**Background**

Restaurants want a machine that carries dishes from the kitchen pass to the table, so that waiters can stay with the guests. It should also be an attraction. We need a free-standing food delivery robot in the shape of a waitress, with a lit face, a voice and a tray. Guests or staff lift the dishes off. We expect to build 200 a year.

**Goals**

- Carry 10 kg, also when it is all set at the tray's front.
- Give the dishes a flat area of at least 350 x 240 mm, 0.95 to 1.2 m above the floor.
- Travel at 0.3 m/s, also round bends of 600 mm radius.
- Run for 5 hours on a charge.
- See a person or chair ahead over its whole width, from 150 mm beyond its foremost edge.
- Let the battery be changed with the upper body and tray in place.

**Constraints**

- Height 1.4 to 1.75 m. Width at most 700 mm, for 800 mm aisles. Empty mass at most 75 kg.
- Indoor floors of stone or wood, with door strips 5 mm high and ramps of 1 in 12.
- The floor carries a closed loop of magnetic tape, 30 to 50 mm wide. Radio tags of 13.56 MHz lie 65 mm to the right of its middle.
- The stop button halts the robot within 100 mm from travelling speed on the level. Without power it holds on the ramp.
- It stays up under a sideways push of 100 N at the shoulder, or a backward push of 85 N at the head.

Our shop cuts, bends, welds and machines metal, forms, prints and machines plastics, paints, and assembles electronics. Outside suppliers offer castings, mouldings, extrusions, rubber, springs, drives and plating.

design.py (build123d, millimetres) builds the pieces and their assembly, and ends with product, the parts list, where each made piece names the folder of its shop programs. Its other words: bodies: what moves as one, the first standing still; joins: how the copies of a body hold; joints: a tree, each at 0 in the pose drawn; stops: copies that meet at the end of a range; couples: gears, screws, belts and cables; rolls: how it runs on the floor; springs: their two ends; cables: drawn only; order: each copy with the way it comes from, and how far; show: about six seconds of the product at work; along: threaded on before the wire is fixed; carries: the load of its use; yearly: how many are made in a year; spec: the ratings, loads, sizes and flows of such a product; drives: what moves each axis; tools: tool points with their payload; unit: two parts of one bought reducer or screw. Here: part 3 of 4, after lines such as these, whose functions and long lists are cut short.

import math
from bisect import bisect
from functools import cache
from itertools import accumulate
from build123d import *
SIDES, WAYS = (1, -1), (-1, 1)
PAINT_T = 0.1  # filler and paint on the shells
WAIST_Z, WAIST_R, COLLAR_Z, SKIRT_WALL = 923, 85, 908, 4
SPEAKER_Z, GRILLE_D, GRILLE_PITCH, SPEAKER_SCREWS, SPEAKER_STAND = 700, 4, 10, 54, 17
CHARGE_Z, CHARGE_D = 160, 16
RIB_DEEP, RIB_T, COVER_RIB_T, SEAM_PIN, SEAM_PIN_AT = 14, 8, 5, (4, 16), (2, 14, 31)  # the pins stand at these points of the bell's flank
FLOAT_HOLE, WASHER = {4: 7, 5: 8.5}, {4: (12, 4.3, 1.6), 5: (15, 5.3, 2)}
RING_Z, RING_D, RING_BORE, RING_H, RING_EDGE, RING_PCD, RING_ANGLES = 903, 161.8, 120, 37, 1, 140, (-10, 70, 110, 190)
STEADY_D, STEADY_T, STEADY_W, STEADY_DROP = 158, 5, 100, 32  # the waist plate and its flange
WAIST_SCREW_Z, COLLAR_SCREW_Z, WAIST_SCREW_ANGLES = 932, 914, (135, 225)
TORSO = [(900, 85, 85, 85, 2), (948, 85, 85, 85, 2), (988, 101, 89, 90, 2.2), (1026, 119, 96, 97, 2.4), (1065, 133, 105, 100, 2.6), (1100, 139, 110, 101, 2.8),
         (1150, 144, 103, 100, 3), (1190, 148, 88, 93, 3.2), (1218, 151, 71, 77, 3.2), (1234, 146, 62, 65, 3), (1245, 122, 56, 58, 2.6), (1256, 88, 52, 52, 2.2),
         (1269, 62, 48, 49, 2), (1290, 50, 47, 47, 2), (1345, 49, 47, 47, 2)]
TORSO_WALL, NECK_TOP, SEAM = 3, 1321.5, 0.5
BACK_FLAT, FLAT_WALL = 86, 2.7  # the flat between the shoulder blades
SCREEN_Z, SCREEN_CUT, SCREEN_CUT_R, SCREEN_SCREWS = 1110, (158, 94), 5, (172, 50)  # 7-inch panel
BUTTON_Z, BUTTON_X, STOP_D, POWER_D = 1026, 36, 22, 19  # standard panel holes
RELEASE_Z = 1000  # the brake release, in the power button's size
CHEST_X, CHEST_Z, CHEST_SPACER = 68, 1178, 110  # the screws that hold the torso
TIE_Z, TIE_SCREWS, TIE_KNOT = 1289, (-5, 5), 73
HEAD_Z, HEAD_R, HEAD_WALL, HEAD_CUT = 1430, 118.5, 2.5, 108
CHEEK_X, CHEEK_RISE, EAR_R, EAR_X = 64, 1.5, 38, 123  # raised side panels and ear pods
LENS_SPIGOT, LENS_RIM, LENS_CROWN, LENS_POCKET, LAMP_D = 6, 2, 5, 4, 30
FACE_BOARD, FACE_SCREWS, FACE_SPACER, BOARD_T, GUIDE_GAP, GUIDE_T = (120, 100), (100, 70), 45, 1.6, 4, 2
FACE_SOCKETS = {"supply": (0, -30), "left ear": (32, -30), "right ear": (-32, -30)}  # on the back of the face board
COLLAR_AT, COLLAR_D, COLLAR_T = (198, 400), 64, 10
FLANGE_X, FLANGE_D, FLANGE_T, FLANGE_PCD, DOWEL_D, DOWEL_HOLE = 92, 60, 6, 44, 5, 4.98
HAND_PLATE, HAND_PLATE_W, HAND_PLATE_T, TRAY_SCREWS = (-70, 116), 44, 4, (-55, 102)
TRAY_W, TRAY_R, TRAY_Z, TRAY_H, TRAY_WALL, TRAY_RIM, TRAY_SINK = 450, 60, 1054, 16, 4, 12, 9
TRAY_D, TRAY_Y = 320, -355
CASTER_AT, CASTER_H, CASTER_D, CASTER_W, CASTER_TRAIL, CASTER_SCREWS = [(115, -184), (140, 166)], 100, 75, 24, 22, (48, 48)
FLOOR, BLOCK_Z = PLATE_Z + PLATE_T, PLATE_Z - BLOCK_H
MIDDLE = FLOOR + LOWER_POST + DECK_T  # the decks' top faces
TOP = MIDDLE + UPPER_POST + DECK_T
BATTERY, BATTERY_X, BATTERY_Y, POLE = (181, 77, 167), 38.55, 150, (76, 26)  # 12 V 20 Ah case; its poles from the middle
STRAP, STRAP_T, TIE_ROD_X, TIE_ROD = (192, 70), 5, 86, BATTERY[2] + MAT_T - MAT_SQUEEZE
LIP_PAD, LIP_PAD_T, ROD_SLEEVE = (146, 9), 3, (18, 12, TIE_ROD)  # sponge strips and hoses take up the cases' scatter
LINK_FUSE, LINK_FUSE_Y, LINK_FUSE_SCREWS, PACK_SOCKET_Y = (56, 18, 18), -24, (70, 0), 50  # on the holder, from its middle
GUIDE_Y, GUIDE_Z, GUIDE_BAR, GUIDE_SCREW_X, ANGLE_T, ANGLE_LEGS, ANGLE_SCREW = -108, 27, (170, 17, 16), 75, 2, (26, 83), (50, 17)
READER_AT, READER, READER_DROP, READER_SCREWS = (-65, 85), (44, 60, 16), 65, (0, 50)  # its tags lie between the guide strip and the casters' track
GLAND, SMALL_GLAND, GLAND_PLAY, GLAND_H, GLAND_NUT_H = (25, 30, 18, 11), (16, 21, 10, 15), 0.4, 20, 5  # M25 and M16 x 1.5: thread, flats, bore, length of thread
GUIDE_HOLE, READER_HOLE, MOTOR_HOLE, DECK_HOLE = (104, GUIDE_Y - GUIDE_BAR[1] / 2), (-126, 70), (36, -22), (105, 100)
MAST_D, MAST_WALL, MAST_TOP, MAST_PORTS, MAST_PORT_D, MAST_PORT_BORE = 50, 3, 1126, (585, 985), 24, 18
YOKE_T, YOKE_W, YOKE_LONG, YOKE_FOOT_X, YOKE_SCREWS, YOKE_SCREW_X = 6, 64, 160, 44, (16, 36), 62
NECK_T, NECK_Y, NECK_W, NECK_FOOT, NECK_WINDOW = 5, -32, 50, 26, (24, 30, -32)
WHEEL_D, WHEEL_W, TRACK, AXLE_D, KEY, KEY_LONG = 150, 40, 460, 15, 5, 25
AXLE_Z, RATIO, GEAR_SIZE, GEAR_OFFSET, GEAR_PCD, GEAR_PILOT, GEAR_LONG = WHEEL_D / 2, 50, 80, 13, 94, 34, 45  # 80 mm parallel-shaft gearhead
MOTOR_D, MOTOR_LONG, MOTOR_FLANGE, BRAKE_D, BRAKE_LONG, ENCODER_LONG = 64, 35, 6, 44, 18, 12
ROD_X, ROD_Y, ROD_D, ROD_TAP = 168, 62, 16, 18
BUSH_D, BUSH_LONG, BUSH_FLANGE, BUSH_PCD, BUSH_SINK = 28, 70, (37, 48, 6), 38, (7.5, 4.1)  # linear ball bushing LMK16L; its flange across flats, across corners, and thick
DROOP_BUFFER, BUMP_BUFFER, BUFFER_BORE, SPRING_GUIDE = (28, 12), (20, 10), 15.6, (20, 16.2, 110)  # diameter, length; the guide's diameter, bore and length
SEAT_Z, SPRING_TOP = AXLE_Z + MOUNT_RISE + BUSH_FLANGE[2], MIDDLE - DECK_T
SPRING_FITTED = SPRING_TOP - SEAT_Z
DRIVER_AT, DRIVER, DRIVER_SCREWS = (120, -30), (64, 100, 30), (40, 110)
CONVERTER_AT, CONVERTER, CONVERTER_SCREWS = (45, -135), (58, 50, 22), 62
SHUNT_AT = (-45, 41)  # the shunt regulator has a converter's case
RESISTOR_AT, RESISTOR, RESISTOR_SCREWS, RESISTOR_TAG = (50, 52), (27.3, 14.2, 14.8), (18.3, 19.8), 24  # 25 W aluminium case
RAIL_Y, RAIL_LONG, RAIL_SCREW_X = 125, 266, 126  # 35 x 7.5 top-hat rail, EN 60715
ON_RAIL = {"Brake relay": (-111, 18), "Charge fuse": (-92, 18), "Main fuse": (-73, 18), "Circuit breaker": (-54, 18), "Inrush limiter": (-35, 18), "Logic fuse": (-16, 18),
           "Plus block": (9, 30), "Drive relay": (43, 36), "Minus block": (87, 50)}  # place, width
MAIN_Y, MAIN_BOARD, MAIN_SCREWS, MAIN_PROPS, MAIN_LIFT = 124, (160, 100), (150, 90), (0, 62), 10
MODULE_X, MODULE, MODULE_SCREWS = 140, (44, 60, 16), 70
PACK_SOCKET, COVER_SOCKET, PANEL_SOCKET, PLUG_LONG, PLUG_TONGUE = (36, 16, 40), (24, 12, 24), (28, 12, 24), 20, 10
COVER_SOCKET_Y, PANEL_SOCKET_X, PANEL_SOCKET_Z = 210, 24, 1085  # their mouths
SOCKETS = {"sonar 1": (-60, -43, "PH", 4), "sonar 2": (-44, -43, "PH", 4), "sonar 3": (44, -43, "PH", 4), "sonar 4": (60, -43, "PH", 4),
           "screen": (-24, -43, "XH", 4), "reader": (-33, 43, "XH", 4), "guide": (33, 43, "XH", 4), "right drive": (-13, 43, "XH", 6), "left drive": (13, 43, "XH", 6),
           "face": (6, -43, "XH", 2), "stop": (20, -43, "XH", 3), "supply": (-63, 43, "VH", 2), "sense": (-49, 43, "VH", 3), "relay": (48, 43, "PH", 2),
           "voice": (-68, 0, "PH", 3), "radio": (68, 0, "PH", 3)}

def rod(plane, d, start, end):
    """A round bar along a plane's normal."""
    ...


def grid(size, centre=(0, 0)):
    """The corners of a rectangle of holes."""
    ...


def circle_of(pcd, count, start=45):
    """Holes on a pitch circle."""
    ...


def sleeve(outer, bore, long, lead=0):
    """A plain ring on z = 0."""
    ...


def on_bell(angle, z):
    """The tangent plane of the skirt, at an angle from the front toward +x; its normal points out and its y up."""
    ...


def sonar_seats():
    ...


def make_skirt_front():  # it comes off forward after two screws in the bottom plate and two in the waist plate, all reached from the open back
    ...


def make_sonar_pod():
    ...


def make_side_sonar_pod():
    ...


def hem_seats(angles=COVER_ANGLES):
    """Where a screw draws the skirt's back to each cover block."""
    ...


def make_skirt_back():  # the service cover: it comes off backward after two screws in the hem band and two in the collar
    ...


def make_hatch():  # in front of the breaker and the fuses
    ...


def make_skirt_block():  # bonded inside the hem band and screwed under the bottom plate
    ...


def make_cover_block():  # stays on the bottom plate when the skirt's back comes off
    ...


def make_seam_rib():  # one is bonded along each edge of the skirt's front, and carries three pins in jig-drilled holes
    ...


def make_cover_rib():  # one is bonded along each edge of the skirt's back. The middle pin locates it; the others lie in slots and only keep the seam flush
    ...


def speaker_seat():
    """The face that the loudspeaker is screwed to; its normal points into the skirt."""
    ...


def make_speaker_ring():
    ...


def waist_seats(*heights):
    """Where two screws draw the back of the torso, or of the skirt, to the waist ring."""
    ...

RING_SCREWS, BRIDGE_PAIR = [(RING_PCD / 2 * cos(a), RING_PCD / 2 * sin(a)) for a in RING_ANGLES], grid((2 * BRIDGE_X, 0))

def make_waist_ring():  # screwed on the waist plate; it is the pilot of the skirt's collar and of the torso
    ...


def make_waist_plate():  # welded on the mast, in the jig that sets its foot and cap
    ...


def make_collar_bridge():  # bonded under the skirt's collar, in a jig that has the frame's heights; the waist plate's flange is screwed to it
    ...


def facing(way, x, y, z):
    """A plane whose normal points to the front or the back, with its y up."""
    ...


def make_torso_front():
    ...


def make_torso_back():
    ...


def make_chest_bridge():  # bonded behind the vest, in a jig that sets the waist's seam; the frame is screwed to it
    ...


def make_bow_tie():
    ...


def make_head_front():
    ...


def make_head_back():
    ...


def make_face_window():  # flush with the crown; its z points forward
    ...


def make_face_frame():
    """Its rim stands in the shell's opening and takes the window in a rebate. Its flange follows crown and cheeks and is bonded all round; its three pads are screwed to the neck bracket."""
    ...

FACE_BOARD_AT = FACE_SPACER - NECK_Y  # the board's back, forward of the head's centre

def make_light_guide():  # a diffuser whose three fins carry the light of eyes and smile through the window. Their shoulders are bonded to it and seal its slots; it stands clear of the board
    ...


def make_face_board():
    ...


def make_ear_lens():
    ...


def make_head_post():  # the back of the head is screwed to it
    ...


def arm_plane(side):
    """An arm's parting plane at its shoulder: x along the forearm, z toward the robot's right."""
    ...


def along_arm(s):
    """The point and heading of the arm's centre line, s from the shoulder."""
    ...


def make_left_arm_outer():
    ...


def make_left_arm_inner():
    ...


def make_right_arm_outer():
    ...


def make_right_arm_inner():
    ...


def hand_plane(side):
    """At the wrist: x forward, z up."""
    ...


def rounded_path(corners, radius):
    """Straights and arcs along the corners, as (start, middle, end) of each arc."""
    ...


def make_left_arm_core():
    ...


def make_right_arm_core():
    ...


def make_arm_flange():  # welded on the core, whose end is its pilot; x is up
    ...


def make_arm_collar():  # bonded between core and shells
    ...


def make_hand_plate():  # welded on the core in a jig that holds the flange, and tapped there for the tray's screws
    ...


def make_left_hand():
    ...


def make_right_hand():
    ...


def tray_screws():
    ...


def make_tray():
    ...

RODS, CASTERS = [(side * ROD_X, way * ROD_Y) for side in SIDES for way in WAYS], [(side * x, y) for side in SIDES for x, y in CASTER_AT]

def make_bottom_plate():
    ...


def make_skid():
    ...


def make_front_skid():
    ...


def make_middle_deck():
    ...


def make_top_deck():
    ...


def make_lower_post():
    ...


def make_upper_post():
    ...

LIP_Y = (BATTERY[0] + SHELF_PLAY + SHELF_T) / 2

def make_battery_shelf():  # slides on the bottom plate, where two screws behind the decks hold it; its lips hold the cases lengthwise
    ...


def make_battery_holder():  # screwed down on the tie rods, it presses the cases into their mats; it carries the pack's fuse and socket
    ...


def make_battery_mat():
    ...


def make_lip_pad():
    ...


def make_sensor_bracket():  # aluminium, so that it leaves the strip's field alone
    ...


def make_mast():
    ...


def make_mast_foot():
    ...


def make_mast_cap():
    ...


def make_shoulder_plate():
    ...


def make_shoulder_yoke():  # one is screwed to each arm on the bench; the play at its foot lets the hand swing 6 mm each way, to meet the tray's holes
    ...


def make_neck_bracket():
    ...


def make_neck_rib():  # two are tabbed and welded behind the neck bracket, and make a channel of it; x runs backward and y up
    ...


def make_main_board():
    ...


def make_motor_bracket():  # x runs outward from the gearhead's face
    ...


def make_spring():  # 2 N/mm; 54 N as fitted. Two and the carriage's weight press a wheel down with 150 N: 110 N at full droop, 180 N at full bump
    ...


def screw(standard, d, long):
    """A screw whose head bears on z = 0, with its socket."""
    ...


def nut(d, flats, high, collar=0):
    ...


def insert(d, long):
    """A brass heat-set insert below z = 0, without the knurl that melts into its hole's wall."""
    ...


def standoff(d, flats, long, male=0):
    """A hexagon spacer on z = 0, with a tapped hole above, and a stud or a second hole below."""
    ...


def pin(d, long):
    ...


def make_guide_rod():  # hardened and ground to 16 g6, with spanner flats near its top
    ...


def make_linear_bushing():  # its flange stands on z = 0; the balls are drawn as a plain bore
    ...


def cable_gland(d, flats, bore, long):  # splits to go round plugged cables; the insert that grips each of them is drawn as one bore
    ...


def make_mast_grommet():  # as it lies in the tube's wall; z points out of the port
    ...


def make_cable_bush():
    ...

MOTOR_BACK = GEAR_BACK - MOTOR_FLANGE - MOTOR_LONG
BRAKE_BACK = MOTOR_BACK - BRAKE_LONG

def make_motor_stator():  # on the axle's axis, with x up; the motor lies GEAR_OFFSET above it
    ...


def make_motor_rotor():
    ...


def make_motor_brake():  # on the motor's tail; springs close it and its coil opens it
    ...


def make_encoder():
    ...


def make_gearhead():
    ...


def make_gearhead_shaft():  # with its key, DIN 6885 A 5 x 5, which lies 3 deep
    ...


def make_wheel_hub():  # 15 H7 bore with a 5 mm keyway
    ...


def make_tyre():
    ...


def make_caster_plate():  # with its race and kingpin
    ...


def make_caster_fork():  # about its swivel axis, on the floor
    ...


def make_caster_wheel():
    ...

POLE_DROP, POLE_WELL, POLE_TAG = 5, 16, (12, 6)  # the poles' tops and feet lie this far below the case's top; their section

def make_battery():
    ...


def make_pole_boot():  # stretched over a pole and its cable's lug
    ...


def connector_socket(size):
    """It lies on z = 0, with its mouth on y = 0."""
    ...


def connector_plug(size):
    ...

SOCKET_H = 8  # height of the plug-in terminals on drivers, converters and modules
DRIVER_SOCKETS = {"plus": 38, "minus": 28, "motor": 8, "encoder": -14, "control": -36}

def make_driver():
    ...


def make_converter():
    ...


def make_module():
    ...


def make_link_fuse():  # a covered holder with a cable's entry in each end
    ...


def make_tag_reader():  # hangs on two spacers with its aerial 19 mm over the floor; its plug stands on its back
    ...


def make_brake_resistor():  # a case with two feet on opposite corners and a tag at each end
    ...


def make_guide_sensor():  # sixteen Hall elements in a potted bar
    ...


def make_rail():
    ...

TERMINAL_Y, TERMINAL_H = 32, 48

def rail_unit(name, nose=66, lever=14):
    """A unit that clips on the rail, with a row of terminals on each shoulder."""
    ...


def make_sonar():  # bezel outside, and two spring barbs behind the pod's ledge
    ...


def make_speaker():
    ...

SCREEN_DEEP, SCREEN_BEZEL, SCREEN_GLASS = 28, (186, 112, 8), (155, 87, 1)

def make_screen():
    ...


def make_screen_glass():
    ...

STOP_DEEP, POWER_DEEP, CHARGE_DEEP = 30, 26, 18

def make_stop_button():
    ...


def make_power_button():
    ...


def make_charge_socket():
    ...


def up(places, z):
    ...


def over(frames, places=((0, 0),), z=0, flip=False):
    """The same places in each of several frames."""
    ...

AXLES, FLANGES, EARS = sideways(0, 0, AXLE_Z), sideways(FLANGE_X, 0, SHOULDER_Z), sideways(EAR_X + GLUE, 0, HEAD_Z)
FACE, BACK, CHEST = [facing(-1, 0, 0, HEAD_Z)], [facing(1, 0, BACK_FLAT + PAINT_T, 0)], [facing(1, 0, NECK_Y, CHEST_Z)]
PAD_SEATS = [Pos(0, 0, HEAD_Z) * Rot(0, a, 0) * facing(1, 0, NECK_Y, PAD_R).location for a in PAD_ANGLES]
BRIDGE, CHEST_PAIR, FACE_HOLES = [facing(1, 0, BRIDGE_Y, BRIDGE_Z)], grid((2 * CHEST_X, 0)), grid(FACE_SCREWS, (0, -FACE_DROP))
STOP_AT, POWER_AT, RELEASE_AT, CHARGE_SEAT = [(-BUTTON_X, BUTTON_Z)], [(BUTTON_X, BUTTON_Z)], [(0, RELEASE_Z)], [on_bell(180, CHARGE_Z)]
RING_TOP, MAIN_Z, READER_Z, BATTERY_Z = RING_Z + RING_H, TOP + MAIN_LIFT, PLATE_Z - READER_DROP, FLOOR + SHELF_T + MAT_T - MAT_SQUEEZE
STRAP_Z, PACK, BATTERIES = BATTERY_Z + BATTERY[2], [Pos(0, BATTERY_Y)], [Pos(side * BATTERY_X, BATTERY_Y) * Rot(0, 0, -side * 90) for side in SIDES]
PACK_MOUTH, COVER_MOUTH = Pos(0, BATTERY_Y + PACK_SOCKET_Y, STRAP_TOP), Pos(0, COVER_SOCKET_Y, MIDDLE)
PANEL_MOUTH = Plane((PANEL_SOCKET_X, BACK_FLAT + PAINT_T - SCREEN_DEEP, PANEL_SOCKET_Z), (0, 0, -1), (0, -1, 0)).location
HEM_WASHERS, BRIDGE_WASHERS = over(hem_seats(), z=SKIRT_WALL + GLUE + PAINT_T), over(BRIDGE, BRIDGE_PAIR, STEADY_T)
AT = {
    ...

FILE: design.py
    "Speaker ring": over([speaker_seat()]), "Speaker": over([speaker_seat()]), "Speaker screw": over([speaker_seat()], grid((SPEAKER_SCREWS, SPEAKER_SCREWS)), 2),
    "Charge socket": over(CHARGE_SEAT), "Socket nut": over(CHARGE_SEAT, z=-SKIRT_WALL - 0.2, flip=True),
    "Waist ring": [Pos(0, 0, RING_Z)], "Insert M5": over(BRIDGE, BRIDGE_PAIR) + over(CHEST, CHEST_PAIR) + over(hem_seats()), "Insert M4": over(waist_seats(WAIST_SCREW_Z, COLLAR_SCREW_Z)) + PAD_SEATS,
    "Waist plate": [Pos(0, 0, RING_Z - STEADY_T)], "Waist plate screw": up(RING_SCREWS, RING_TOP), "Collar bridge": over(BRIDGE), "Bridge screw": over(BRIDGE_WASHERS, z=WASHER[5][2]),
    # arms and tray
    "Left arm core": [Pos()], "Right arm core": [Pos()], "Arm flange": over(FLANGES), "Dowel": over(FLANGES, [(FLANGE_PCD / 2, 0)], 1 - YOKE_T),
    "Flange screw": over(FLANGES, circle_of(FLANGE_PCD, 4), -YOKE_T, flip=True),
    "Arm collar": [arm_plane(side) * Plane(at, way.rotate(Axis.Z, 90), way).offset(-COLLAR_T / 2).location for at, way in map(along_arm, COLLAR_AT) for side in SIDES],
    "Left arm outer": [arm_plane(1)], "Left arm inner": [arm_plane(1)], "Right arm outer": [arm_plane(-1)], "Right arm inner": [arm_plane(-1)],
    "Hand plate": [hand_plane(side) * Pos(0, 0, TRAY_Z - HAND_PLATE_T - hand_plane(side).position.Z) for side in SIDES], "Left hand": [hand_plane(1)], "Right hand": [hand_plane(-1)],
    "Tray": [Pos(0, TRAY_Y, TRAY_Z)], "Tray screw": up([(p.X, p.Y) for p in tray_screws()], TRAY_Z + TRAY_WALL),
    # torso
    "Torso front": [Pos()], "Torso back": [Pos()], "Chest bridge": over(CHEST), "Chest standoff": over(CHEST, CHEST_PAIR, NECK_T), "Back screw": over(BACK, grid((2 * CHEST_X, 0), (0, CHEST_Z))),
    "Waist screw": over(waist_seats(WAIST_SCREW_Z), z=TORSO_WALL + 0.35 + PAINT_T), "Bow tie": [Pos(0, 0, TIE_Z)], "Bow tie screw": over([facing(1, 0, TORSO_WALL + 0.1 - TORSO[-1][2], TIE_Z)], [(0, z) for z in TIE_SCREWS]),
    "Touch screen": over(BACK, [(0, SCREEN_Z)]), "Screen glass": over(BACK, [(0, SCREEN_Z)], SCREEN_BEZEL[2] - 2 * SCREEN_GLASS[2]),
    "Screen screw": over(BACK, grid(SCREEN_SCREWS, (0, SCREEN_Z)), -FLAT_WALL - PAINT_T, flip=True),
    "Panel socket": [PANEL_MOUTH], "Panel plug": [PANEL_MOUTH],
    "Stop button": over(BACK, STOP_AT), "Stop button nut": over(BACK, STOP_AT, -FLAT_WALL - PAINT_T, flip=True), "Power button": over(BACK, POWER_AT), "Power button nut": over(BACK, POWER_AT, -FLAT_WALL - PAINT_T, flip=True),
    "Release button": over(BACK, RELEASE_AT), "Release button nut": over(BACK, RELEASE_AT, -FLAT_WALL - PAINT_T, flip=True),
    # head
    "Head front": [Pos(0, 0, HEAD_Z)], "Head back": [Pos(0, 0, HEAD_Z)], "Face window": over(FACE), "Face frame": over(FACE), "Pad screw": over(PAD_SEATS, z=NECK_T),
    "Head post": over(FACE, z=-NECK_Y - NECK_T, flip=True), "Head screw": over(FACE, z=-NECK_Y) + over(FACE, z=-HEAD_R - PAINT_T, flip=True),
    "Face standoff": over(FACE, FACE_HOLES, -NECK_Y), "Face board": over(FACE, z=FACE_BOARD_AT), "Light guide": over(FACE),
    "Face screw": over(FACE, FACE_HOLES, FACE_BOARD_AT + BOARD_T), "Ear lens": over(EARS), "Ear lamp": over(EARS, z=-5),
}


def placed(name, piece):
    return [at * piece for at in AT[name]]


if __name__ == "__main__":
    assembly = Compound(children=[
        *placed("Bottom plate", make_bottom_plate()),  # Bottom plate
        *placed("Middle deck", make_middle_deck()),  # Middle deck
        *placed("Top deck", make_top_deck()),  # Top deck
        *placed("Lower post", make_lower_post()),  # Lower post
        *placed("Upper post", make_upper_post()),  # Upper post
        *placed("Chassis nut", nut(8, 13, 6.8, 2.4)),  # Chassis nut
        *placed("Deck screw", screw("ISO4762", 8, 16)),  # Deck screw
        *placed("Cable gland", cable_gland(*GLAND)),  # Cable gland
        *placed("Gland nut", nut(*GLAND[:2], GLAND_NUT_H)),  # Gland nut
        *placed("Small gland", cable_gland(*SMALL_GLAND)),  # Small gland
        *placed("Small gland nut", nut(*SMALL_GLAND[:2], GLAND_NUT_H)),  # Small gland nut
        *placed("Caster plate", make_caster_plate()),  # Caster plate
        *placed("Caster fork", make_caster_fork()),  # Caster fork
        *placed("Caster wheel", make_caster_wheel()),  # Caster wheel
        *placed("Caster screw", screw("ISO4762", 6, 10)),  # Caster screw
        *placed("Skid", make_skid()),  # Skid
        *placed("Front skid", make_front_skid()),  # Front skid
        *placed("Skid screw", screw("ISO10642", 6, 25)),  # Skid screw
        *placed("Battery shelf", make_battery_shelf()),  # Battery shelf
        *placed("Shelf stud", pin(6, 12)),  # Shelf stud
        *placed("Shelf screw", screw("ISO4762", 6, 10)),  # Shelf screw
        *placed("Battery mat", make_battery_mat()),  # Battery mat
        *placed("Lip pad", make_lip_pad()),  # Lip pad
        *placed("Rod sleeve", sleeve(*ROD_SLEEVE)),  # Rod sleeve
        *placed("Battery", make_battery()),  # Battery
        *placed("Pole boot", make_pole_boot()),  # Pole boot
        *placed("Tie rod", standoff(6, 10, TIE_ROD)),  # Tie rod
        *placed("Battery holder", make_battery_holder()),  # Battery holder
        *placed("Holder screw", screw("ISO4762", 6, 16)),  # Holder screw
        *placed("Link fuse", make_link_fuse()),  # Link fuse
        *placed("Link fuse screw", screw("ISO7045", 3, 6)),  # Link fuse screw
        *placed("Battery socket", connector_socket(PACK_SOCKET)),  # Battery socket
        *placed("Battery plug", connector_plug(PACK_SOCKET)),  # Battery plug
        *placed("Battery socket screw", screw("ISO7045", 3, 20)),  # Battery socket screw
        *placed("Sensor bracket", make_sensor_bracket()),  # Sensor bracket
        *placed("Sensor bracket screw", screw("ISO7380", 5, 8)),  # Sensor bracket screw
        *placed("Guide sensor", make_guide_sensor()),  # Guide sensor
        *placed("Guide sensor screw", screw("ISO4762", 4, 10)),  # Guide sensor screw
        *placed("Reader standoff", standoff(3, 5.5, READER_DROP, 6)),  # Reader standoff
        *placed("Tag reader", make_tag_reader()),  # Tag reader
        *placed("Reader screw", screw("ISO7045", 3, 8)),  # Reader screw
        *placed("Motor bracket", make_motor_bracket()),  # Motor bracket
        *placed("Linear bushing", make_linear_bushing()),  # Linear bushing
        *placed("Bushing screw", screw("ISO4762", 4, 8)),  # Bushing screw
        *placed("Motor stator", make_motor_stator()),  # Motor stator
        *placed("Motor rotor", make_motor_rotor()),  # Motor rotor
        *placed("Motor brake", make_motor_brake()),  # Motor brake
        *placed("Encoder", make_encoder()),  # Encoder
        *placed("Gearhead", make_gearhead()),  # Gearhead
        *placed("Gearhead pinion", sleeve(14, 8, 14.6)),  # Gearhead pinion
        *placed("Gearhead shaft", make_gearhead_shaft()),  # Gearhead shaft
        *placed("Gearhead screw", screw("ISO4762", 6, 65)),  # Gearhead screw
        *placed("Gearhead nut", nut(6, 10, 5.2, 1.8)),  # Gearhead nut
        *placed("Wheel hub", make_wheel_hub()),  # Wheel hub
        *placed("Tyre", make_tyre()),  # Tyre
        *placed("Wheel washer", sleeve(25, 6.4, 2)),  # Wheel washer
        *placed("Wheel screw", screw("ISO4762", 6, 16)),  # Wheel screw
        *placed("Guide rod", make_guide_rod()),  # Guide rod
        *placed("Rod screw", screw("ISO4762", 6, 20)),  # Rod screw
        *placed("Droop buffer", sleeve(DROOP_BUFFER[0], BUFFER_BORE, DROOP_BUFFER[1])),  # Droop buffer
        *placed("Spring", make_spring()),  # Spring
        *placed("Bump buffer", sleeve(BUMP_BUFFER[0], BUFFER_BORE, BUMP_BUFFER[1])),  # Bump buffer
        *placed("Spring guide", sleeve(*SPRING_GUIDE)),  # Spring guide
        *placed("Motor driver", make_driver()),  # Motor driver
        *placed("Converter 12 V", make_converter()),  # Converter 12 V
        *placed("Converter 5 V", make_converter()),  # Converter 5 V
        *placed("Unit screw", screw("ISO7045", 4, 6)),  # Unit screw
        *placed("Rail", make_rail()),  # Rail
        *placed("Charge fuse", rail_unit("Charge fuse")),  # Charge fuse
        *placed("Main fuse", rail_unit("Main fuse")),  # Main fuse
        *placed("Circuit breaker", rail_unit("Circuit breaker", 70, 8)),  # Circuit breaker
        *placed("Inrush limiter", rail_unit("Inrush limiter", 66, 0)),  # Inrush limiter
        *placed("Logic fuse", rail_unit("Logic fuse")),  # Logic fuse
        *placed("Plus block", rail_unit("Plus block", 52, 0)),  # Plus block
        *placed("Drive relay", rail_unit("Drive relay", 66, 0)),  # Drive relay
        *placed("Minus block", rail_unit("Minus block", 52, 0)),  # Minus block
        *placed("Brake relay", rail_unit("Brake relay", 66, 0)),  # Brake relay
        *placed("Shunt regulator", make_converter()),  # Shunt regulator
        *placed("Brake resistor", make_brake_resistor()),  # Brake resistor
        *placed("Resistor screw", screw("ISO7045", 3, 6)),  # Resistor screw
        *placed("Cover socket", connector_socket(COVER_SOCKET)),  # Cover socket
        *placed("Cover plug", connector_plug(COVER_SOCKET)),  # Cover plug

        *placed("Cover socket screw", screw("ISO7045", 3, 16)),  # Cover socket screw
        *placed("Board standoff", standoff(3, 5.5, MAIN_LIFT, 6)),  # Board standoff
        *placed("Main board", make_main_board()),  # Main board
        *placed("Board screw", screw("ISO7045", 3, 6)),  # Board screw
        *placed("Voice module", make_module()),  # Voice module
        *placed("Radio module", make_module()),  # Radio module
        *placed("Mast foot", make_mast_foot()),  # Mast foot
        *placed("Mast", make_mast()),  # Mast
        *placed("Mast cap", make_mast_cap()),  # Mast cap
        *placed("Mast screw", screw("ISO4762", 8, 25)),  # Mast screw
        *placed("Mast grommet", make_mast_grommet()),  # Mast grommet
        *placed("Cable bush", make_cable_bush()),  # Cable bush
        *placed("Shoulder plate", make_shoulder_plate()),  # Shoulder plate
        *placed("Shoulder yoke", make_shoulder_yoke()),  # Shoulder yoke
        *placed("Shoulder screw", screw("ISO4762", 6, 12)),  # Shoulder screw
        *placed("Neck bracket", make_neck_bracket()),  # Neck bracket
        *placed("Neck rib", make_neck_rib()),  # Neck rib
        *placed("Yoke screw", screw("ISO4762", 6, 20)),  # Yoke screw
        *placed("Skirt front", make_skirt_front()),  # Skirt front
        *placed("Skirt back", make_skirt_back()),  # Skirt back
        *placed("Hatch", make_hatch()),  # Hatch
        *placed("Hatch insert", insert(4, 4)),  # Hatch insert
        *placed("Hatch screw", screw("ISO7380", 4, 8)),  # Hatch screw
        *placed("Seam rib", make_seam_rib()),  # Seam rib
        *placed("Cover rib", make_cover_rib()),  # Cover rib
        *placed("Seam pin", pin(*SEAM_PIN)),  # Seam pin
        *placed("Sonar pod", make_sonar_pod()),  # Sonar pod
        *placed("Side sonar pod", make_side_sonar_pod()),  # Side sonar pod
        *placed("Sonar", make_sonar()),  # Sonar
        *placed("Skirt block", make_skirt_block()),  # Skirt block
        *placed("Cover block", make_cover_block()),  # Cover block
        *placed("Block insert", insert(6, 12)),  # Block insert
        *placed("Skirt screw", screw("ISO4762", 6, 20)),  # Skirt screw
        *placed("Skirt washer", sleeve(*WASHER[5])),  # Skirt washer
        *placed("Hem screw", screw("ISO7380", 5, 16)),  # Hem screw
        *placed("Collar washer", sleeve(*WASHER[4])),  # Collar washer
        *placed("Collar screw", screw("ISO7380", 4, 12)),  # Collar screw
        *placed("Speaker ring", make_speaker_ring()),  # Speaker ring
        *placed("Speaker", make_speaker()),  # Speaker
        *placed("Speaker screw", screw("ISO7045", 2.9, 9.5)),  # Speaker screw
        *placed("Charge socket", make_charge_socket()),  # Charge socket
        *placed("Socket nut", nut(CHARGE_D, 19, 3)),  # Socket nut
        *placed("Waist ring", make_waist_ring()),  # Waist ring
        *placed("Insert M5", insert(5, 10)),  # Insert M5
        *placed("Insert M4", insert(4, 8)),  # Insert M4
        *placed("Waist plate", make_waist_plate()),  # Waist plate
        *placed("Waist plate screw", screw("ISO4762", 5, 45)),  # Waist plate screw
        *placed("Collar bridge", make_collar_bridge()),  # Collar bridge
        *placed("Bridge screw", screw("ISO4762", 5, 16)),  # Bridge screw
        *placed("Left arm core", make_left_arm_core()),  # Left arm core
        *placed("Right arm core", make_right_arm_core()),  # Right arm core
        *placed("Arm flange", make_arm_flange()),  # Arm flange
        *placed("Dowel", pin(DOWEL_D, 10)),  # Dowel
        *placed("Flange screw", screw("ISO4762", 6, 12)),  # Flange screw
        *placed("Arm collar", make_arm_collar()),  # Arm collar
        *placed("Left arm outer", make_left_arm_outer()),  # Left arm outer
        *placed("Left arm inner", make_left_arm_inner()),  # Left arm inner
        *placed("Right arm outer", make_right_arm_outer()),  # Right arm outer
        *placed("Right arm inner", make_right_arm_inner()),  # Right arm inner
        *placed("Hand plate", make_hand_plate()),  # Hand plate
        *placed("Left hand", make_left_hand()),  # Left hand
        *placed("Right hand", make_right_hand()),  # Right hand
        *placed("Tray", make_tray()),  # Tray
        *placed("Tray screw", screw("ISO10642", 4, 8)),  # Tray screw
        *placed("Torso front", make_torso_front()),  # Torso front
        *placed("Torso back", make_torso_back()),  # Torso back
        *placed("Chest bridge", make_chest_bridge()),  # Chest bridge
        *placed("Chest standoff", standoff(5, 8, CHEST_SPACER, 11)),  # Chest standoff
        *placed("Back screw", screw("ISO7380", 5, 12)),  # Back screw
        *placed("Waist screw", screw("ISO7380", 4, 10)),  # Waist screw
        *placed("Bow tie", make_bow_tie()),  # Bow tie
        *placed("Bow tie screw", screw("ISO7045", 2.9, 13)),  # Bow tie screw
        *placed("Touch screen", make_screen()),  # Touch screen
        *placed("Screen glass", make_screen_glass()),  # Screen glass
        *placed("Screen screw", screw("ISO7045", 3, 8)),  # Screen screw
        *placed("Panel socket", connector_socket(PANEL_SOCKET)),  # Panel socket
        *placed("Panel plug", connector_plug(PANEL_SOCKET)),  # Panel plug
        *placed("Stop button", make_stop_button()),  # Stop button
        *placed("Stop button nut", nut(STOP_D, 26, 4)),  # Stop button nut
        *placed("Power button", make_power_button()),  # Power button
        *placed("Power button nut", nut(POWER_D, 22, 3)),  # Power button nut
        *placed("Release button", make_power_button()),  # Release button
        *placed("Release button nut", nut(POWER_D, 22, 3)),  # Release button nut
        *placed("Head front", make_head_front()),  # Head front
        *placed("Head back", make_head_back()),  # Head back
        *placed("Face window", make_face_window()),  # Face window
        *placed("Face frame", make_face_frame()),  # Face frame
        *placed("Pad screw", screw("ISO4762", 4, 10)),  # Pad screw
        *placed("Head post", make_head_post()),  # Head post
        *placed("Head screw", screw("ISO7380", 4, 12)),  # Head screw
        *placed("Face standoff", standoff(3, 5.5, FACE_SPACER, 6)),  # Face standoff
        *placed("Face board", make_face_board()),  # Face board
        *placed("Light guide", make_light_guide()),  # Light guide
        *placed("Face screw", screw("ISO7045", 3, 8)),  # Face screw
        *placed("Ear lens", make_ear_lens()),  # Ear lens
        *placed("Ear lamp", rod(Plane.XY, LAMP_D, 0, 3)),  # Ear lamp
    ])


# ---------------------------------------------------------------- harness
def lead(d, colour, *corners, arm=None):
    """A cable along the corners, bent to three and a half diameters. With arm, it starts on that carriage and hangs free from its first bend to its second."""
    corners = [Vector(p) for p in corners]
    ways = [(b - a).normalized() for a, b in zip(corners, corners[1:])]
    spots = [(corners[0], ways[0])]
    for k, (start, _, end) in enumerate(rounded_path(corners, 3.5 * d)):
        spots += [(start, ways[k]), (end, ways[k + 1])]
    spots.append((corners[-1], ways[-1]))
    return {"d": d, "finish": f"{colour} rubber", "through": [[arm if arm and k < 3 else "frame", [round(v, 1) for v in p], [round(v, 3) for v in way]] for k, (p, way) in enumerate(spots)]}


def hop(a, b, z):
    """Up from a, across at height z, and up or down to b."""
    return [a, (a[0], a[1], z), (b[0], b[1], z), b]


def alongside(corners, offset):
    """The corners of a cable that runs in a bundle, offset from the bundle's middle line."""
    corners, offset = [Vector(p) for p in corners], Vector(offset)
    out = [corners[0] + offset]
    for a, p, b in zip(corners, corners[1:], corners[2:]):
        come, go = (p - a).normalized(), (b - p).normalized()
        mitre = offset - come * (offset.dot(come + go) / come.dot(come + go))
        out.append(p + mitre)
        offset = mitre - go * mitre.dot(go)
    return [*out, corners[-1] + offset]


def terminal(name, way, k=0):
    return ON_RAIL[name][0] + 9 * k, RAIL_Y + way * TERMINAL_Y, MIDDLE + TERMINAL_H


def driver_socket(side, name):
    return side * DRIVER_AT[0], DRIVER_AT[1] + DRIVER_SOCKETS[name], MIDDLE + DRIVER[2] + SOCKET_H


def converter_socket(side, outward, y=0):
    return side * (CONVERTER_AT[0] + outward * 16), CONVERTER_AT[1] + y, MIDDLE + CONVERTER[2] + SOCKET_H


def shunt_socket(side, y):
    return SHUNT_AT[0] + side * 16, SHUNT_AT[1] + y, MIDDLE + CONVERTER[2] + SOCKET_H


def module_socket(side, y):
    return side * MODULE_X, y, TOP + MODULE[2] + SOCKET_H


def socket(name, aside=0):
    return SOCKETS[name][0] + aside, MAIN_Y + SOCKETS[name][1], MAIN_Z + BOARD_T


def pole(side, way):
    return side * (BATTERY_X + POLE[1]), BATTERY_Y + way * POLE[0], STRAP_Z - POLE_DROP


def pin_of(mouth, size, way, x, z=0):
    """Where a wire leaves the back of a socket (-1) or of its plug (+1)."""
    return tuple((mouth * Pos(x, PLUG_LONG if way > 0 else -size[2], size[1] / 2 + z)).position)


def resistor_tag(side):
    return RESISTOR_AT[0] + side * RESISTOR_TAG, RESISTOR_AT[1], MIDDLE + RESISTOR[2] / 2 + 1.5


def riser(start, side, k, end):
    """From the middle deck through a gland of the top deck, as its k-th cable, to a socket."""
    x, y = circle_of(10.5, 5, 0)[k]
    hole, low, high = (side * DECK_HOLE[0] + x, DECK_HOLE[1] + y), TOP - 26 - 4.5 * k, TOP + 48 + 5 * k
    return [start, (*start[:2], low), (*hole, low), *hop((*hole, TOP), end, high)[1:]]


def trunk(name, x, y, rise):
    """From a socket of the main board through the mast's lower port to its inside."""
    z = MAST_PORTS[0] + rise
    return [socket(name), (*socket(name)[:2], z), (x, MAST_D, z), (x, y, z)]


def drive_leads(side, arm):
    x, y = side * MOTOR_HOLE[0], MOTOR_HOLE[1]
    motor, encoder = (side * (MOTOR_BACK + 19), 0, AXLE_Z + GEAR_OFFSET + MOTOR_D / 2 + 6), (side * (BRAKE_BACK - ENCODER_LONG / 2), 0, AXLE_Z + GEAR_OFFSET + 20)
    below = MIDDLE - 35
    return [lead(5.5, "black", motor, (*motor[:2], 160), (side * 90, -60, 215), (x, y + 4, below), *hop((x, y + 4, MIDDLE), driver_socket(side, "motor"), MIDDLE + 66)[1:], arm=arm),
            lead(4, "grey", encoder, (*encoder[:2], 138), (side * 40, -75, 200), (x, y - 4, below), *hop((x, y - 4, MIDDLE), driver_socket(side, "encoder"), MIDDLE + 59)[1:], arm=arm),
            lead(3, "red", *hop(terminal("Inrush limiter", -1, 0.6 * side), driver_socket(side, "plus"), MIDDLE + 98 + 2 * side)),
            lead(3, "black", *hop(terminal("Minus block", -1, (side - 3) / 2), driver_socket(side, "minus"), MIDDLE + 76 + 2 * side)),
            lead(3.5, "grey", *riser(driver_socket(side, "control"), side, (7 + side) // 2, socket("left drive" if side > 0 else "right drive"))),
            lead(2.2, "red", *hop(terminal("Plus block", -1, (side + 1) / 2), converter_socket(side, -1, 8), MIDDLE + 105 + 1.5 * side)),
            lead(2.2, "black", *hop(terminal("Minus block", 1, (side - 3) / 2), converter_socket(side, -1, -8), MIDDLE + 111 + 1.5 * side))]


def brake_leads(side, arm):
    """From a brake's coil through its motor's gland to the brake relay and to minus."""
    def wire(colour, k, end):
        start, hole = (side * (MOTOR_BACK - BRAKE_LONG / 2) + 2 * k, 0, AXLE_Z + GEAR_OFFSET + BRAKE_D / 2), (side * MOTOR_HOLE[0] + 5.5 * k, MOTOR_HOLE[1])
        return lead(1.6, colour, start, (*start[:2], 150), (side * 65 + 2 * k, -68, 208), (*hole, MIDDLE - 35), *hop((*hole, MIDDLE), end, MIDDLE + 90 + 2 * side)[1:], arm=arm)

    return [wire("white", -1, terminal("Brake relay", -1, -0.4)), wire("black", 1, terminal("Minus block", side, (side + 3) / 2))]


def ear_lead(side, colour, k):
    x, z = side * FACE_SOCKETS["left ear"][0], HEAD_Z + FACE_SOCKETS["left ear"][1]
    return lead(1.4, colour, (x + k, -FACE_BOARD_AT, z), (x + k, -48, z + 2 * k), (side * 82, -48, HEAD_Z - 12 + 2 * k), (side * 82, 0, HEAD_Z + 3 * k), (side * (EAR_X - 5), 0, HEAD_Z + 3 * k))


def speaker_lead(colour, k):
    """It hangs in a loop, so that the skirt's back can be drawn off far enough to reach the plug."""
    tag, (x, y, z) = [speaker_seat().from_local_coords((3 * k, y, 21)) for y in (17.5, 50)], module_socket(-1, 0)
    return lead(1.6, colour, *tag, (-70 - 2 * k, 110 - 2 * k, TOP + 95 - 3 * k), (x + 30 + 2.5 * k, 40, TOP + 200), (x + 2.5 * k, y, TOP + 130), (x + 2.5 * k, y, z))


def behind_rail(start, end, z):
    """Up from start, along behind the rail's units at height z, and down into a terminal."""
    return [start, (*start[:2], z), *hop((end[0], start[1], z), end, z)[1:]]


def battery_leads(side, colour, end):
    """In the pack, from one battery's poles to the link's fuse and to the socket; then from the plug to the rail."""
    front, rear, (x, y, z), plug = pole(side, -1), pole(side, 1), *(pin_of(PACK_MOUTH, PACK_SOCKET, way, side * 8) for way in WAYS)
    fuse_y, behind = BATTERY_Y + LINK_FUSE_Y, plug[1] + 16
    return [lead(3.6, "black", front, (*front[:2], z), (front[0], fuse_y, z), (side * (LINK_FUSE[0] - 1) / 2, fuse_y, z)),
            lead(3.6, colour, rear, (*rear[:2], z), (rear[0], y - 14, z), (x, y - 14, z), (x, y, z)),
            lead(3.6, colour, plug, (x, behind, z), *hop((side * 45, behind, z), end, MIDDLE + 79))]


def charge_leads(d, colour, k, onward):
    """From the charge socket to the cover's plug, which is pulled through the hatch before the skirt's back comes off; then onward(start) from its socket."""
    start, (x, y, z), plug = on_bell(180, CHARGE_Z).offset(-CHARGE_DEEP).origin, *(pin_of(COVER_MOUTH, COVER_SOCKET, way, 4 * k) for way in WAYS)
    behind = BATTERY_Y + LIP_Y + 14
    return [lead(d, colour, (x, start.Y, start.Z), (x, behind, start.Z), (x, behind, z), plug), lead(d, colour, (x, y, z), *onward((x, y - 11, z)))]


# The back panel's cables leave the mast in one bundle. Its loop of 350 mm lets the torso's back stand 200 mm off while its plug is pulled.
PANEL_PLUG = pin_of(PANEL_MOUTH, PANEL_SOCKET, 1, 0)
BUNDLE = [(0, 5, MAST_PORTS[0] + 40), (0, 5, MAST_PORTS[1]), (0, 45, MAST_PORTS[1]), (55, 45, MAST_PORTS[1]), (55, -45, 1010), (80, -45, PANEL_SOCKET_Z), (80, *PANEL_PLUG[1:]), PANEL_PLUG]


def panel_lead(d, colour, name, x, y, rise):
    """From the main board up the mast to the back panel's plug."""
    bundle = alongside(BUNDLE, (x, y, 0))
    return lead(d, colour, *trunk(name, bundle[0].X, bundle[0].Y, rise), *bundle[1:])


POWER_TAGS, RELEASE_TAGS = (-BUTTON_X, BACK_FLAT - POWER_DEEP, BUTTON_Z), (0, BACK_FLAT - POWER_DEEP, RELEASE_Z)


def switch_leads(colour, k, x, y, start, button):
    """From the middle deck up through the top deck's middle and the mast to the back panel's plug, and from its socket to a button."""
    bundle, low, pins = alongside(BUNDLE, (x, y, 0)), TOP - 44 + 2.5 * k, pin_of(PANEL_MOUTH, PANEL_SOCKET, -1, 0)
    tail = [pins, ((button[0] - BUTTON_X) / 2, *pins[1:]), (button[0], button[1] - 14, button[2]), button]
    return [lead(2.2, colour, start, (*start[:2], low), (bundle[0].X, bundle[0].Y, low), *bundle[1:]), lead(2.2, colour, *alongside(tail, (0, y, 1.3 if x < -3 else -1.3)))]


def panel_tails():
    """From the back panel's socket to the stop button and the screen."""
    (x, y, low), (_, _, high), behind = *(pin_of(PANEL_MOUTH, PANEL_SOCKET, -1, across) for across in (9, -9)), BACK_FLAT - 20
    return [lead(3.5, "grey", (x, y, low), (x - 13, y, low), (x - 13, y, BUTTON_Z + 23), (BUTTON_X, behind, BUTTON_Z + 23), (BUTTON_X, behind, BUTTON_Z + STOP_D / 2 - 2)),
            lead(4, "grey", (x, y, high), (x - 15, y, high), (x - 35, y - 10, high), (x - 60, y - 10, high), (x - 60, BACK_FLAT - SCREEN_DEEP, high))]


GUIDE_END, READER_TOP = (GUIDE_BAR[0] / 2, GUIDE_HOLE[1], GUIDE_Z - 3), (*READER_AT, READER_Z + SOCKET_H)
FACE_PLUG = (FACE_SOCKETS["supply"][0], -FACE_BOARD_AT, HEAD_Z + FACE_SOCKETS["supply"][1])
# Rails:
#   24 V, 20 A: two 12 V 20 Ah batteries with a 30 A fuse in their series link (2.5 mm2) - pack's plug - main fuse - 16 A breaker. With that plug pulled, the robot is dead.
#       The minus block is tied to the chassis at one of the rail's screws.
#   Charging, 5 A: charge socket - cover's plug - 6 A fuse - behind the main fuse (1 mm2). The charger's plug ties the socket's third pole to minus,
#       which drops the relays and both drivers' enable lines, whatever the controller asks.
#   24 V drives, 14 A peak: breaker - drive relay - inrush limiter - two drivers (1.5 mm2). The limiter holds the current to 20 A while the drivers charge, and is then fully on.
#       Each driver feeds its motor (3.5 A rated, 7 A peak; three cores) and reads its Hall sensors and encoder. It gives the rated 8 N m for good, and the peak for a second.
#       The shunt regulator is wired straight across the drivers' supply and lives on it. Above 30 V it lays on the 3.3 ohm resistor: when the drives slow the robot,
#       and when it is pushed faster than 0.8 m/s, switched on or off (1.5 mm2).
#   24 V logic, 0.7 A: breaker - 4 A fuse - power button - plus block - both converters and the main board's voltage sense (0.75 mm2). With the button off, nothing draws current.
#   24 V brakes, 0.4 A: plus block - brake relay's working contact - both brake coils (0.5 mm2). That relay's coil lies beside the drive relay's, so the springs close the brakes
#       on the stop button, the power button, a flat battery, a loose plug or a broken wire. They give 3 N m a wheel: 80 N against the 60 N of a loaded robot on a 1 in 12 slope,
#   12 V, 3 A: converter - main board (2 A fuse) - touch screen, face board with ear lamps, guide sensor, tag reader, and both relays' coils.
#       The stop button lies in those coils' circuit, which also feeds the drivers' enable lines: it cuts the drives twice and leaves the logic alive.
#       A driver that still reports ready after the relay has dropped shows a welded contact.
#   5 V, 3 A: converter - voice module (to the loudspeaker) and radio. 5 V, 0.5 A: the main board's regulator - controller and four sonars.
#   Signals end at the main board's keyed sockets: speed, direction, pulses, enable and ready of each driver; guide sensor; tag reader; sonars; screen; voice; radio; battery voltage and charger.
CABLES = [
    *battery_leads(-1, "red", terminal("Main fuse", 1)), *battery_leads(1, "black", terminal("Minus block", 1)),
    lead(3.6, "red", *hop(terminal("Main fuse", -1, 0.4), terminal("Circuit breaker", 1), MIDDLE + 87)), lead(3.6, "red", *hop(terminal("Circuit breaker", -1, 0.4), terminal("Drive relay", 1, 1), MIDDLE + 85)),
    lead(3.6, "red", *hop(terminal("Drive relay", -1, -1), terminal("Inrush limiter", 1, 0.6), MIDDLE + 80)), lead(3, "red", *hop(terminal("Circuit breaker", -1, -0.4), terminal("Logic fuse", 1), MIDDLE + 92)),
    *charge_leads(2.5, "red", -1, lambda start: behind_rail(start, terminal("Charge fuse", 1), MIDDLE + 60)), *charge_leads(2.5, "black", 1, lambda start: behind_rail(start, terminal("Minus block", 1, 1), MIDDLE + 60)),
    *charge_leads(1.6, "yellow", 0, lambda start: riser(start, 1, 1, socket("sense", 3))),
    lead(2.5, "red", *hop(terminal("Charge fuse", -1, -0.4), terminal("Main fuse", -1, -0.4), MIDDLE + 66)),
    lead(2.5, "green", *hop(terminal("Minus block", -1, 2), (RAIL_SCREW_X, RAIL_Y, MIDDLE + 4), MIDDLE + 65)),
    lead(1.6, "black", *hop(terminal("Inrush limiter", 1, -0.6), terminal("Minus block", -1, 0.8), MIDDLE + 74)),  # in a twin ferrule with the right brake's wire
    lead(3, "red", *hop(terminal("Inrush limiter", -1), shunt_socket(-1, 8), MIDDLE + 64)), lead(3, "black", *hop(terminal("Minus block", -1), shunt_socket(-1, -8), MIDDLE + 68)),
    *(lead(3, "white", *hop(shunt_socket(1, -8 * side), resistor_tag(side), MIDDLE + 48 + 3 * side)) for side in SIDES),
    *switch_leads("red", 3, -4, 1.3, terminal("Logic fuse", -1, 0.4), POWER_TAGS), *switch_leads("orange", 2, -1.5, 1.3, terminal("Plus block", -1, -1), POWER_TAGS),
    *switch_leads("violet", 1, -4, -1.3, terminal("Brake relay", -1, 0.4), RELEASE_TAGS), *switch_leads("red", 0, -1.5, -1.3, terminal("Logic fuse", -1, -0.4), RELEASE_TAGS),
    lead(2.2, "orange", *hop(terminal("Plus block", 1), terminal("Brake relay", 1, -0.4), MIDDLE + 102)), lead(3.5, "grey", *hop(terminal("Drive relay", -1, 1), terminal("Brake relay", 1, 0.4), MIDDLE + 108)),
    *brake_leads(1, "left carriage"), *brake_leads(-1, "right carriage"),
    *drive_leads(1, "left carriage"), *drive_leads(-1, "right carriage"),
    lead(3.5, "grey", *riser(terminal("Drive relay", -1, 1), 1, 2, socket("relay"))), lead(3.5, "grey", *riser(terminal("Plus block", 1, -1), -1, 1, socket("sense"))),
    lead(4, "black", *riser(converter_socket(-1, 1, -8), -1, 0, socket("supply"))), lead(4, "black", *riser(converter_socket(1, 1, 8), 1, 0, module_socket(1, -18))),
    lead(4, "black", *riser(converter_socket(1, 1, -8), -1, 4, module_socket(-1, -18))),
    lead(5, "grey", GUIDE_END, (*GUIDE_HOLE, GUIDE_END[2]), *riser((*GUIDE_HOLE, MIDDLE), 1, 3, socket("guide"))[1:]),
    lead(4, "grey", READER_TOP, (*READER_AT, READER_TOP[2] + 15), (*READER_HOLE, READER_TOP[2] + 15), *riser((*READER_HOLE, MIDDLE), -1, 2, socket("reader"))[1:]),
    lead(4, "grey", *hop(socket("voice"), module_socket(-1, 18), TOP + 43)), lead(4, "grey", *hop(socket("radio"), module_socket(1, 18), TOP + 43)),
    speaker_lead("red", 1), speaker_lead("black", -1), *(ear_lead(side, colour, k) for side in SIDES for colour, k in (("red", 1), ("black", -1))),
    *(lead(4, "black", seat.offset(-24).origin, seat.offset(-55).origin, (*socket(f"sonar {k + 1}")[:2], TOP + 80), socket(f"sonar {k + 1}")) for k, seat in enumerate(sonar_seats())),
    panel_lead(3.5, "grey", "stop", 3, 2.5, 4.5), panel_lead(4, "grey", "screen", 3, -2.5, 0), *panel_tails(),
    lead(3.5, "grey", *trunk("face", 3, -2.5, -4.5), (3, -2.5, FACE_PLUG[2]), FACE_PLUG),
]


# ---------------------------------------------------------------- order of assembly and joins
def copies(name, *numbers):
    return [f"{name}-{k}" for k in numbers or range(1, len(AT[name]) + 1)]


def put(name, *numbers, way=None, travel=40):
    """Steps that bring copies in from one way, or each down its own z axis."""
    ways = {}
    for k in numbers or range(1, len(AT[name]) + 1):
        ways.setdefault(tuple(round(v, 4) + 0 for v in way or Plane(AT[name][k - 1]).z_dir), []).append(f"{name}-{k}")
    return [{"put": names, "from": list(way), "travel": travel} for way, names in ways.items()]


def group(name, way, travel, *steps):
    """Built aside, then brought in as one."""
    return [{"group": name, "steps": sum(steps, [])}, {"put": ["@" + name], "from": list(way), "travel": travel}]


def together(names, way, travel):
    return [{"put": names, "from": list(way), "travel": travel}]


def batch(k, count=4):
    """The numbers of the k-th batch of copies."""
    return range(count * (k - 1) + 1, count * k + 1)


UP, DOWN, FRONT, REAR = (0, 0, 1), (0, 0, -1), (0, -1, 0), (0, 1, 0)


def drive_steps(k, side, name):
    out, inward = (side, 0, 0), (-side, 0, 0)
    return group(f"{name} drive", UP, 240,
                 put("Motor bracket", k), put("Linear bushing", *batch(k, 2), travel=60), put("Bushing screw", *batch(k, 8)),
                 together([f"Gearhead{part}-{k}" for part in ("", " shaft", " pinion")], inward, 60), together([f"{part}-{k}" for part in ("Motor stator", "Motor rotor", "Motor brake", "Encoder")], inward, 40),
                 put("Gearhead screw", *batch(k), travel=70), put("Gearhead nut", *batch(k), travel=12), together([f"Wheel hub-{k}", f"Tyre-{k}"], out, 60), put("Wheel washer", k), put("Wheel screw", k))


def arm_steps(k, side, name):
    plane = Plane(arm_plane(side))
    inward = plane.z_dir * side
    return group(f"{name.lower()} arm", (side, 0, 0), 60,
                 put(f"{name} arm core"), put("Arm flange", k, way=(-side, 0, 0)), put("Hand plate", k), put("Dowel", k, way=(-side, 0, 0)),
                 *(put("Arm collar", n, way=-Plane(AT["Arm collar"][n - 1]).x_dir, travel=60) for n in (k, k + 2)),
                 [{"put": [f"{name} arm inner-1"], "path": [[round(v, 2) for v in inward * 36], [0, -6, 12], [-side * 120, 0, 0]]}],
                 put(f"{name} arm outer", way=-inward, travel=60), put(f"{name} hand", way=-plane.y_dir, travel=70),
                 put("Shoulder yoke", k, way=(-side, 0, 0)), put("Flange screw", *batch(k), travel=25))


ORDER = [
    *put("Bottom plate"), *put("Small gland", 1, 2), *put("Small gland nut", 1, 2), *put("Guide rod"), *put("Rod screw", *batch(1)), *put("Lower post"), *put("Chassis nut", *batch(1)),
    *(step for k in batch(1) for step in together([f"Caster {part}-{k}" for part in ("plate", "fork", "wheel")], DOWN, 80)), *put("Caster screw", travel=80),
    *group("guide sensor", DOWN, 40, put("Sensor bracket"), put("Guide sensor", way=FRONT), put("Guide sensor screw")), *put("Sensor bracket screw", travel=70),
    *put("Reader standoff"), *put("Tag reader"), *put("Reader screw"),
    *(step for k in (1, 2) for step in group(f"cover block {k}", DOWN, 40, put("Cover block", k), put("Block insert", k + 2), put("Insert M5", k + 4))), *put("Skirt screw", 3, 4),
    *put("Skid", way=DOWN), *put("Front skid", way=DOWN), *put("Skid screw"),
    *put("Droop buffer", travel=230), *drive_steps(1, 1, "left"), *drive_steps(2, -1, "right"), *put("Bump buffer", travel=150), *put("Spring guide", travel=150), *put("Spring", travel=150),
    *group("middle deck", UP, 40, put("Middle deck"), put("Cable gland", 1, 2), put("Gland nut", 1, 2), put("Small gland", 3, 4), put("Small gland nut", 3, 4),
           put("Motor driver"), put("Converter 12 V"), put("Converter 5 V"), put("Shunt regulator"), put("Rail"), put("Unit screw"), put("Brake resistor"), put("Resistor screw"), *map(put, ON_RAIL),
           put("Cover socket"), put("Cover socket screw")),
    *put("Upper post"), *put("Rod screw", *batch(2)),
    *group("top deck", UP, 40, put("Top deck"), put("Cable gland", 3, 4, 5), put("Gland nut", 3, 4, 5), put("Board standoff"), put("Main board"), put("Voice module"), put("Radio module"), put("Board screw"),
           group("mast", UP, 40, put("Mast foot"), put("Mast"), put("Waist plate", travel=280), put("Mast cap"), put("Mast grommet")), put("Mast screw"), put("Chassis nut", *batch(2))),
    *put("Deck screw"), *group("waist ring", UP, 250, put("Waist ring"), put("Insert M4", *batch(1))), *put("Waist plate screw", travel=50),
    *put("Shoulder plate"), *group("neck", UP, 40, put("Neck bracket"), put("Neck rib", way=REAR, travel=70)), *put("Yoke screw"), *put("Cable bush"),
    # The tray is screwed on while the shoulders' screws are still slack.
    *arm_steps(1, 1, "Left"), *arm_steps(2, -1, "Right"), *put("Shoulder screw"), *put("Tray", travel=60), *put("Tray screw"),
    {"group": "torso front", "steps": [*put("Torso front"), *group("chest bridge", REAR, 100, put("Chest bridge"), put("Insert M5", 3, 4)), *put("Bow tie", way=FRONT), *put("Bow tie screw", travel=60)]},
    {"put": ["@torso front"], "path": [[0, -60, 0], [0, 0, 650]]}, *put("Chest standoff"),
    *group("torso back", REAR, 120, put("Torso back"), together(["Touch screen-1", "Screen glass-1"], REAR, 50), put("Screen screw"),
           put("Stop button"), put("Stop button nut"), put("Power button"), put("Power button nut"), put("Release button"), put("Release button nut"), put("Panel socket"), put("Panel plug", way=(1, 0, 0))),
    *put("Back screw"), *put("Waist screw"),
    *put("Head post"), *put("Head screw", 1), *put("Face standoff"), *put("Face board"), *put("Face screw"),
    *group("face", FRONT, 140, put("Head front"), group("face frame", REAR, 130, put("Face frame"), put("Insert M4", 5, 6, 7)),
           group("window", FRONT, 60, put("Face window"), put("Light guide", way=REAR)),
           *(group(f"ear {k}", (side, 0, 0), 30, put("Ear lens", k), put("Ear lamp", k, way=(-side, 0, 0))) for k, side in enumerate(SIDES, 1))),
    *put("Pad screw"), *put("Head back", way=REAR, travel=140), *put("Head screw", 2),
    # The skirt's halves and the battery pack go on last, the way they come off for service.
    *group("skirt front", FRONT, 320, put("Skirt front"), *(put(name, k, way=-Plane(at).z_dir) for name in ("Sonar pod", "Side sonar pod") for k, at in enumerate(AT[name], 1)), put("Sonar"),
           put("Seam rib", way=REAR), put("Seam pin"),
           *(group(f"skirt block {k}", DOWN, 60, put("Skirt block", k), put("Block insert", k)) for k in (1, 2)), group("collar bridge", REAR, 100, put("Collar bridge"), put("Insert M5", 1, 2))),
    {"put": copies("Skirt screw", 1, 2), "path": [[0, 0, 110], [0, 400, 0]]}, *put("Skirt washer", 3, 4, travel=160), *put("Bridge screw", travel=160),
    *group("battery pack", REAR, 240, put("Battery shelf"), put("Shelf stud", way=DOWN), put("Tie rod"), put("Rod sleeve", travel=180), put("Battery mat"), put("Lip pad", way=UP),
           put("Battery", 1, travel=180), put("Battery", 2, travel=180), put("Battery holder"), put("Holder screw"), put("Link fuse"), put("Link fuse screw"), put("Battery socket"), put("Battery socket screw"), put("Pole boot")),
    *put("Shelf screw"), *put("Battery plug", way=REAR),
    *group("skirt back", REAR, 320, put("Skirt back"), put("Cover rib", way=FRONT), put("Hatch insert"), put("Speaker ring"), put("Speaker"), put("Speaker screw"), put("Charge socket"), put("Socket nut")),
    *put("Skirt washer", 1, 2), *put("Hem screw"), *put("Collar washer"), *put("Collar screw"), *put("Cover plug", way=REAR, travel=100), *put("Hatch", way=REAR), *put("Hatch screw"),
]


def joined(how, firsts, seconds):
    """Joins copies in pairs; a single second copy takes them all."""
    return [[a, seconds[k % len(seconds)], how] for k, a in enumerate(firsts)]


CORES, ARM_OUTERS, ARM_INNERS = ([f"{name} arm {part}-1" for name in ("Left", "Right")] for part in ("core", "outer", "inner"))
# Screws in the drives, casters, posts and shoulders that have no locknut are set with medium thread-locker.
JOINS = [
    # MIG welds in the arm cores, TIG welds in mast and neck
    *joined("weld", ["Mast foot-1", "Waist plate-1", "Mast cap-1"], ["Mast-1"]), *joined("weld", copies("Neck rib"), ["Neck bracket-1"]), *joined("weld", copies("Arm flange") + copies("Hand plate"), CORES),
    *joined("press", copies("Dowel"), copies("Arm flange")), *joined("press", copies("Shelf stud"), ["Battery shelf-1"]),
    *joined("press", copies("Droop buffer") + copies("Bump buffer"), copies("Guide rod")), *joined("press", copies("Pole boot"), copies("Battery", 1, 1, 2, 2)),
    *joined("press", copies("Gearhead pinion"), copies("Motor rotor")),
    # The inserts are knurled and melted in
    *joined("press", copies("Block insert"), copies("Skirt block") + copies("Cover block")), *joined("press", copies("Insert M5", 5, 6), copies("Cover block")),
    *joined("press", copies("Hatch insert"), ["Skirt back-1"]), *joined("press", copies("Insert M4", 5, 6, 7), ["Face frame-1"]),
    *joined("press", copies("Insert M4", *batch(1)), ["Waist ring-1"]), *joined("press", copies("Insert M5", 1, 2), ["Collar bridge-1"]), *joined("press", copies("Insert M5", 3, 4), ["Chest bridge-1"]),
    *joined("snap", copies("Sonar", 3, 2, 4, 1), copies("Sonar pod") + copies("Side sonar pod")), *joined("snap", [f"{name}-1" for name in ON_RAIL], ["Rail-1"]),
    *([f"{name} plug-1", f"{name} socket-1", "snap"] for name in ("Battery", "Cover", "Panel")),
    # methacrylate adhesive in the shells
    *joined("glue", ["Collar bridge-1", *copies("Sonar pod"), *copies("Side sonar pod"), *copies("Seam rib"), *copies("Skirt block", 1, 2)], ["Skirt front-1"]), *joined("glue", copies("Seam pin"), copies("Seam rib")),
    *joined("glue", ["Speaker ring-1", *copies("Cover rib")], ["Skirt back-1"]),
    *joined("glue", copies("Arm collar"), CORES), *joined("glue", copies("Arm collar") + ARM_INNERS, ARM_OUTERS), *joined("glue", copies("Arm collar"), ARM_INNERS),
    *joined("glue", ["Left hand-1", "Right hand-1"], copies("Hand plate")), *joined("glue", ["Chest bridge-1"], ["Torso front-1"]),
    *joined("glue", ["Face frame-1", *copies("Ear lens")], ["Head front-1"]),
    # clear adhesive on the window
    *joined("glue", ["Face frame-1", "Light guide-1"], ["Face window-1"]),
    # contact adhesive
    *joined("glue", copies("Ear lamp"), copies("Ear lens")), *joined("glue", copies("Battery mat") + copies("Lip pad"), ["Battery shelf-1"]), ["Cable bush-1", "Neck bracket-1", "glue"],
    ["Panel socket-1", "Touch screen-1", "glue"],
]

# ---------------------------------------------------------------- motion
DROOP, BUMP = SEAT_Z - BUSH_LONG - FLOOR - DROOP_BUFFER[1], SPRING_FITTED - SPRING_GUIDE[2] - BUMP_BUFFER[1]
DRIVE_SIDES, CORNERS = ((1, 1, "left"), (2, -1, "right")), ("front left", "rear left", "front right", "rear right")
BODIES, JOINTS = {"frame": ["Bottom plate-1"]}, []
for k, side, name in DRIVE_SIDES:
    one = lambda *parts: [f"{part}-{k}" for part in parts]
    BODIES[f"{name} carriage"] = [*one("Motor bracket", "Gearhead", "Motor stator", "Motor brake", "Encoder"), *copies("Linear bushing", *batch(k, 2)), *copies("Bushing screw", *batch(k, 8)),
                                  *copies("Gearhead screw", *batch(k)), *copies("Gearhead nut", *batch(k))]
    BODIES[f"{name} wheel"] = one("Gearhead shaft", "Wheel hub", "Tyre", "Wheel washer", "Wheel screw")
    BODIES[f"{name} rotor"] = one("Motor rotor", "Gearhead pinion")
    JOINTS += [{"name": f"{name} suspension", "type": "slide", "on": "frame", "moves": f"{name} carriage", "at": [side * ROD_X, 0, SEAT_Z - BUSH_LONG / 2], "axis": [0, 0, 1], "range": [-DROOP, BUMP]},
               {"name": f"{name} wheel", "type": "hinge", "on": f"{name} carriage", "moves": f"{name} wheel", "at": [side * TRACK / 2, 0, AXLE_Z], "axis": [1, 0, 0]},
               {"name": f"{name} rotor", "type": "hinge", "on": f"{name} carriage", "moves": f"{name} rotor", "at": [side * (MOTOR_BACK + MOTOR_LONG / 2), 0, AXLE_Z + GEAR_OFFSET], "axis": [1, 0, 0]}]
for k, (name, (x, y)) in enumerate(zip(CORNERS, CASTERS), 1):
    BODIES[f"{name} caster fork"], BODIES[f"{name} caster wheel"] = [f"Caster fork-{k}"], [f"Caster wheel-{k}"]
    JOINTS += [{"name": f"{name} swivel", "type": "hinge", "on": "frame", "moves": f"{name} caster fork", "at": [x, y, CASTER_H - 10], "axis": [0, 0, 1]},
               {"name": f"{name} caster", "type": "hinge", "on": f"{name} caster fork", "moves": f"{name} caster wheel", "at": [x, y + CASTER_TRAIL, CASTER_D / 2], "axis": [1, 0, 0]}]


def steered(angle):
    """The casters' swivels in a bend of the strip."""
    return {f"{name} swivel": angle if y < 0 else -angle for name, (_, y) in zip(CORNERS, CASTERS)}


def made(folder, material, finish, **more):
    return {"folder": folder, "material": material, "finish": finish, **more}
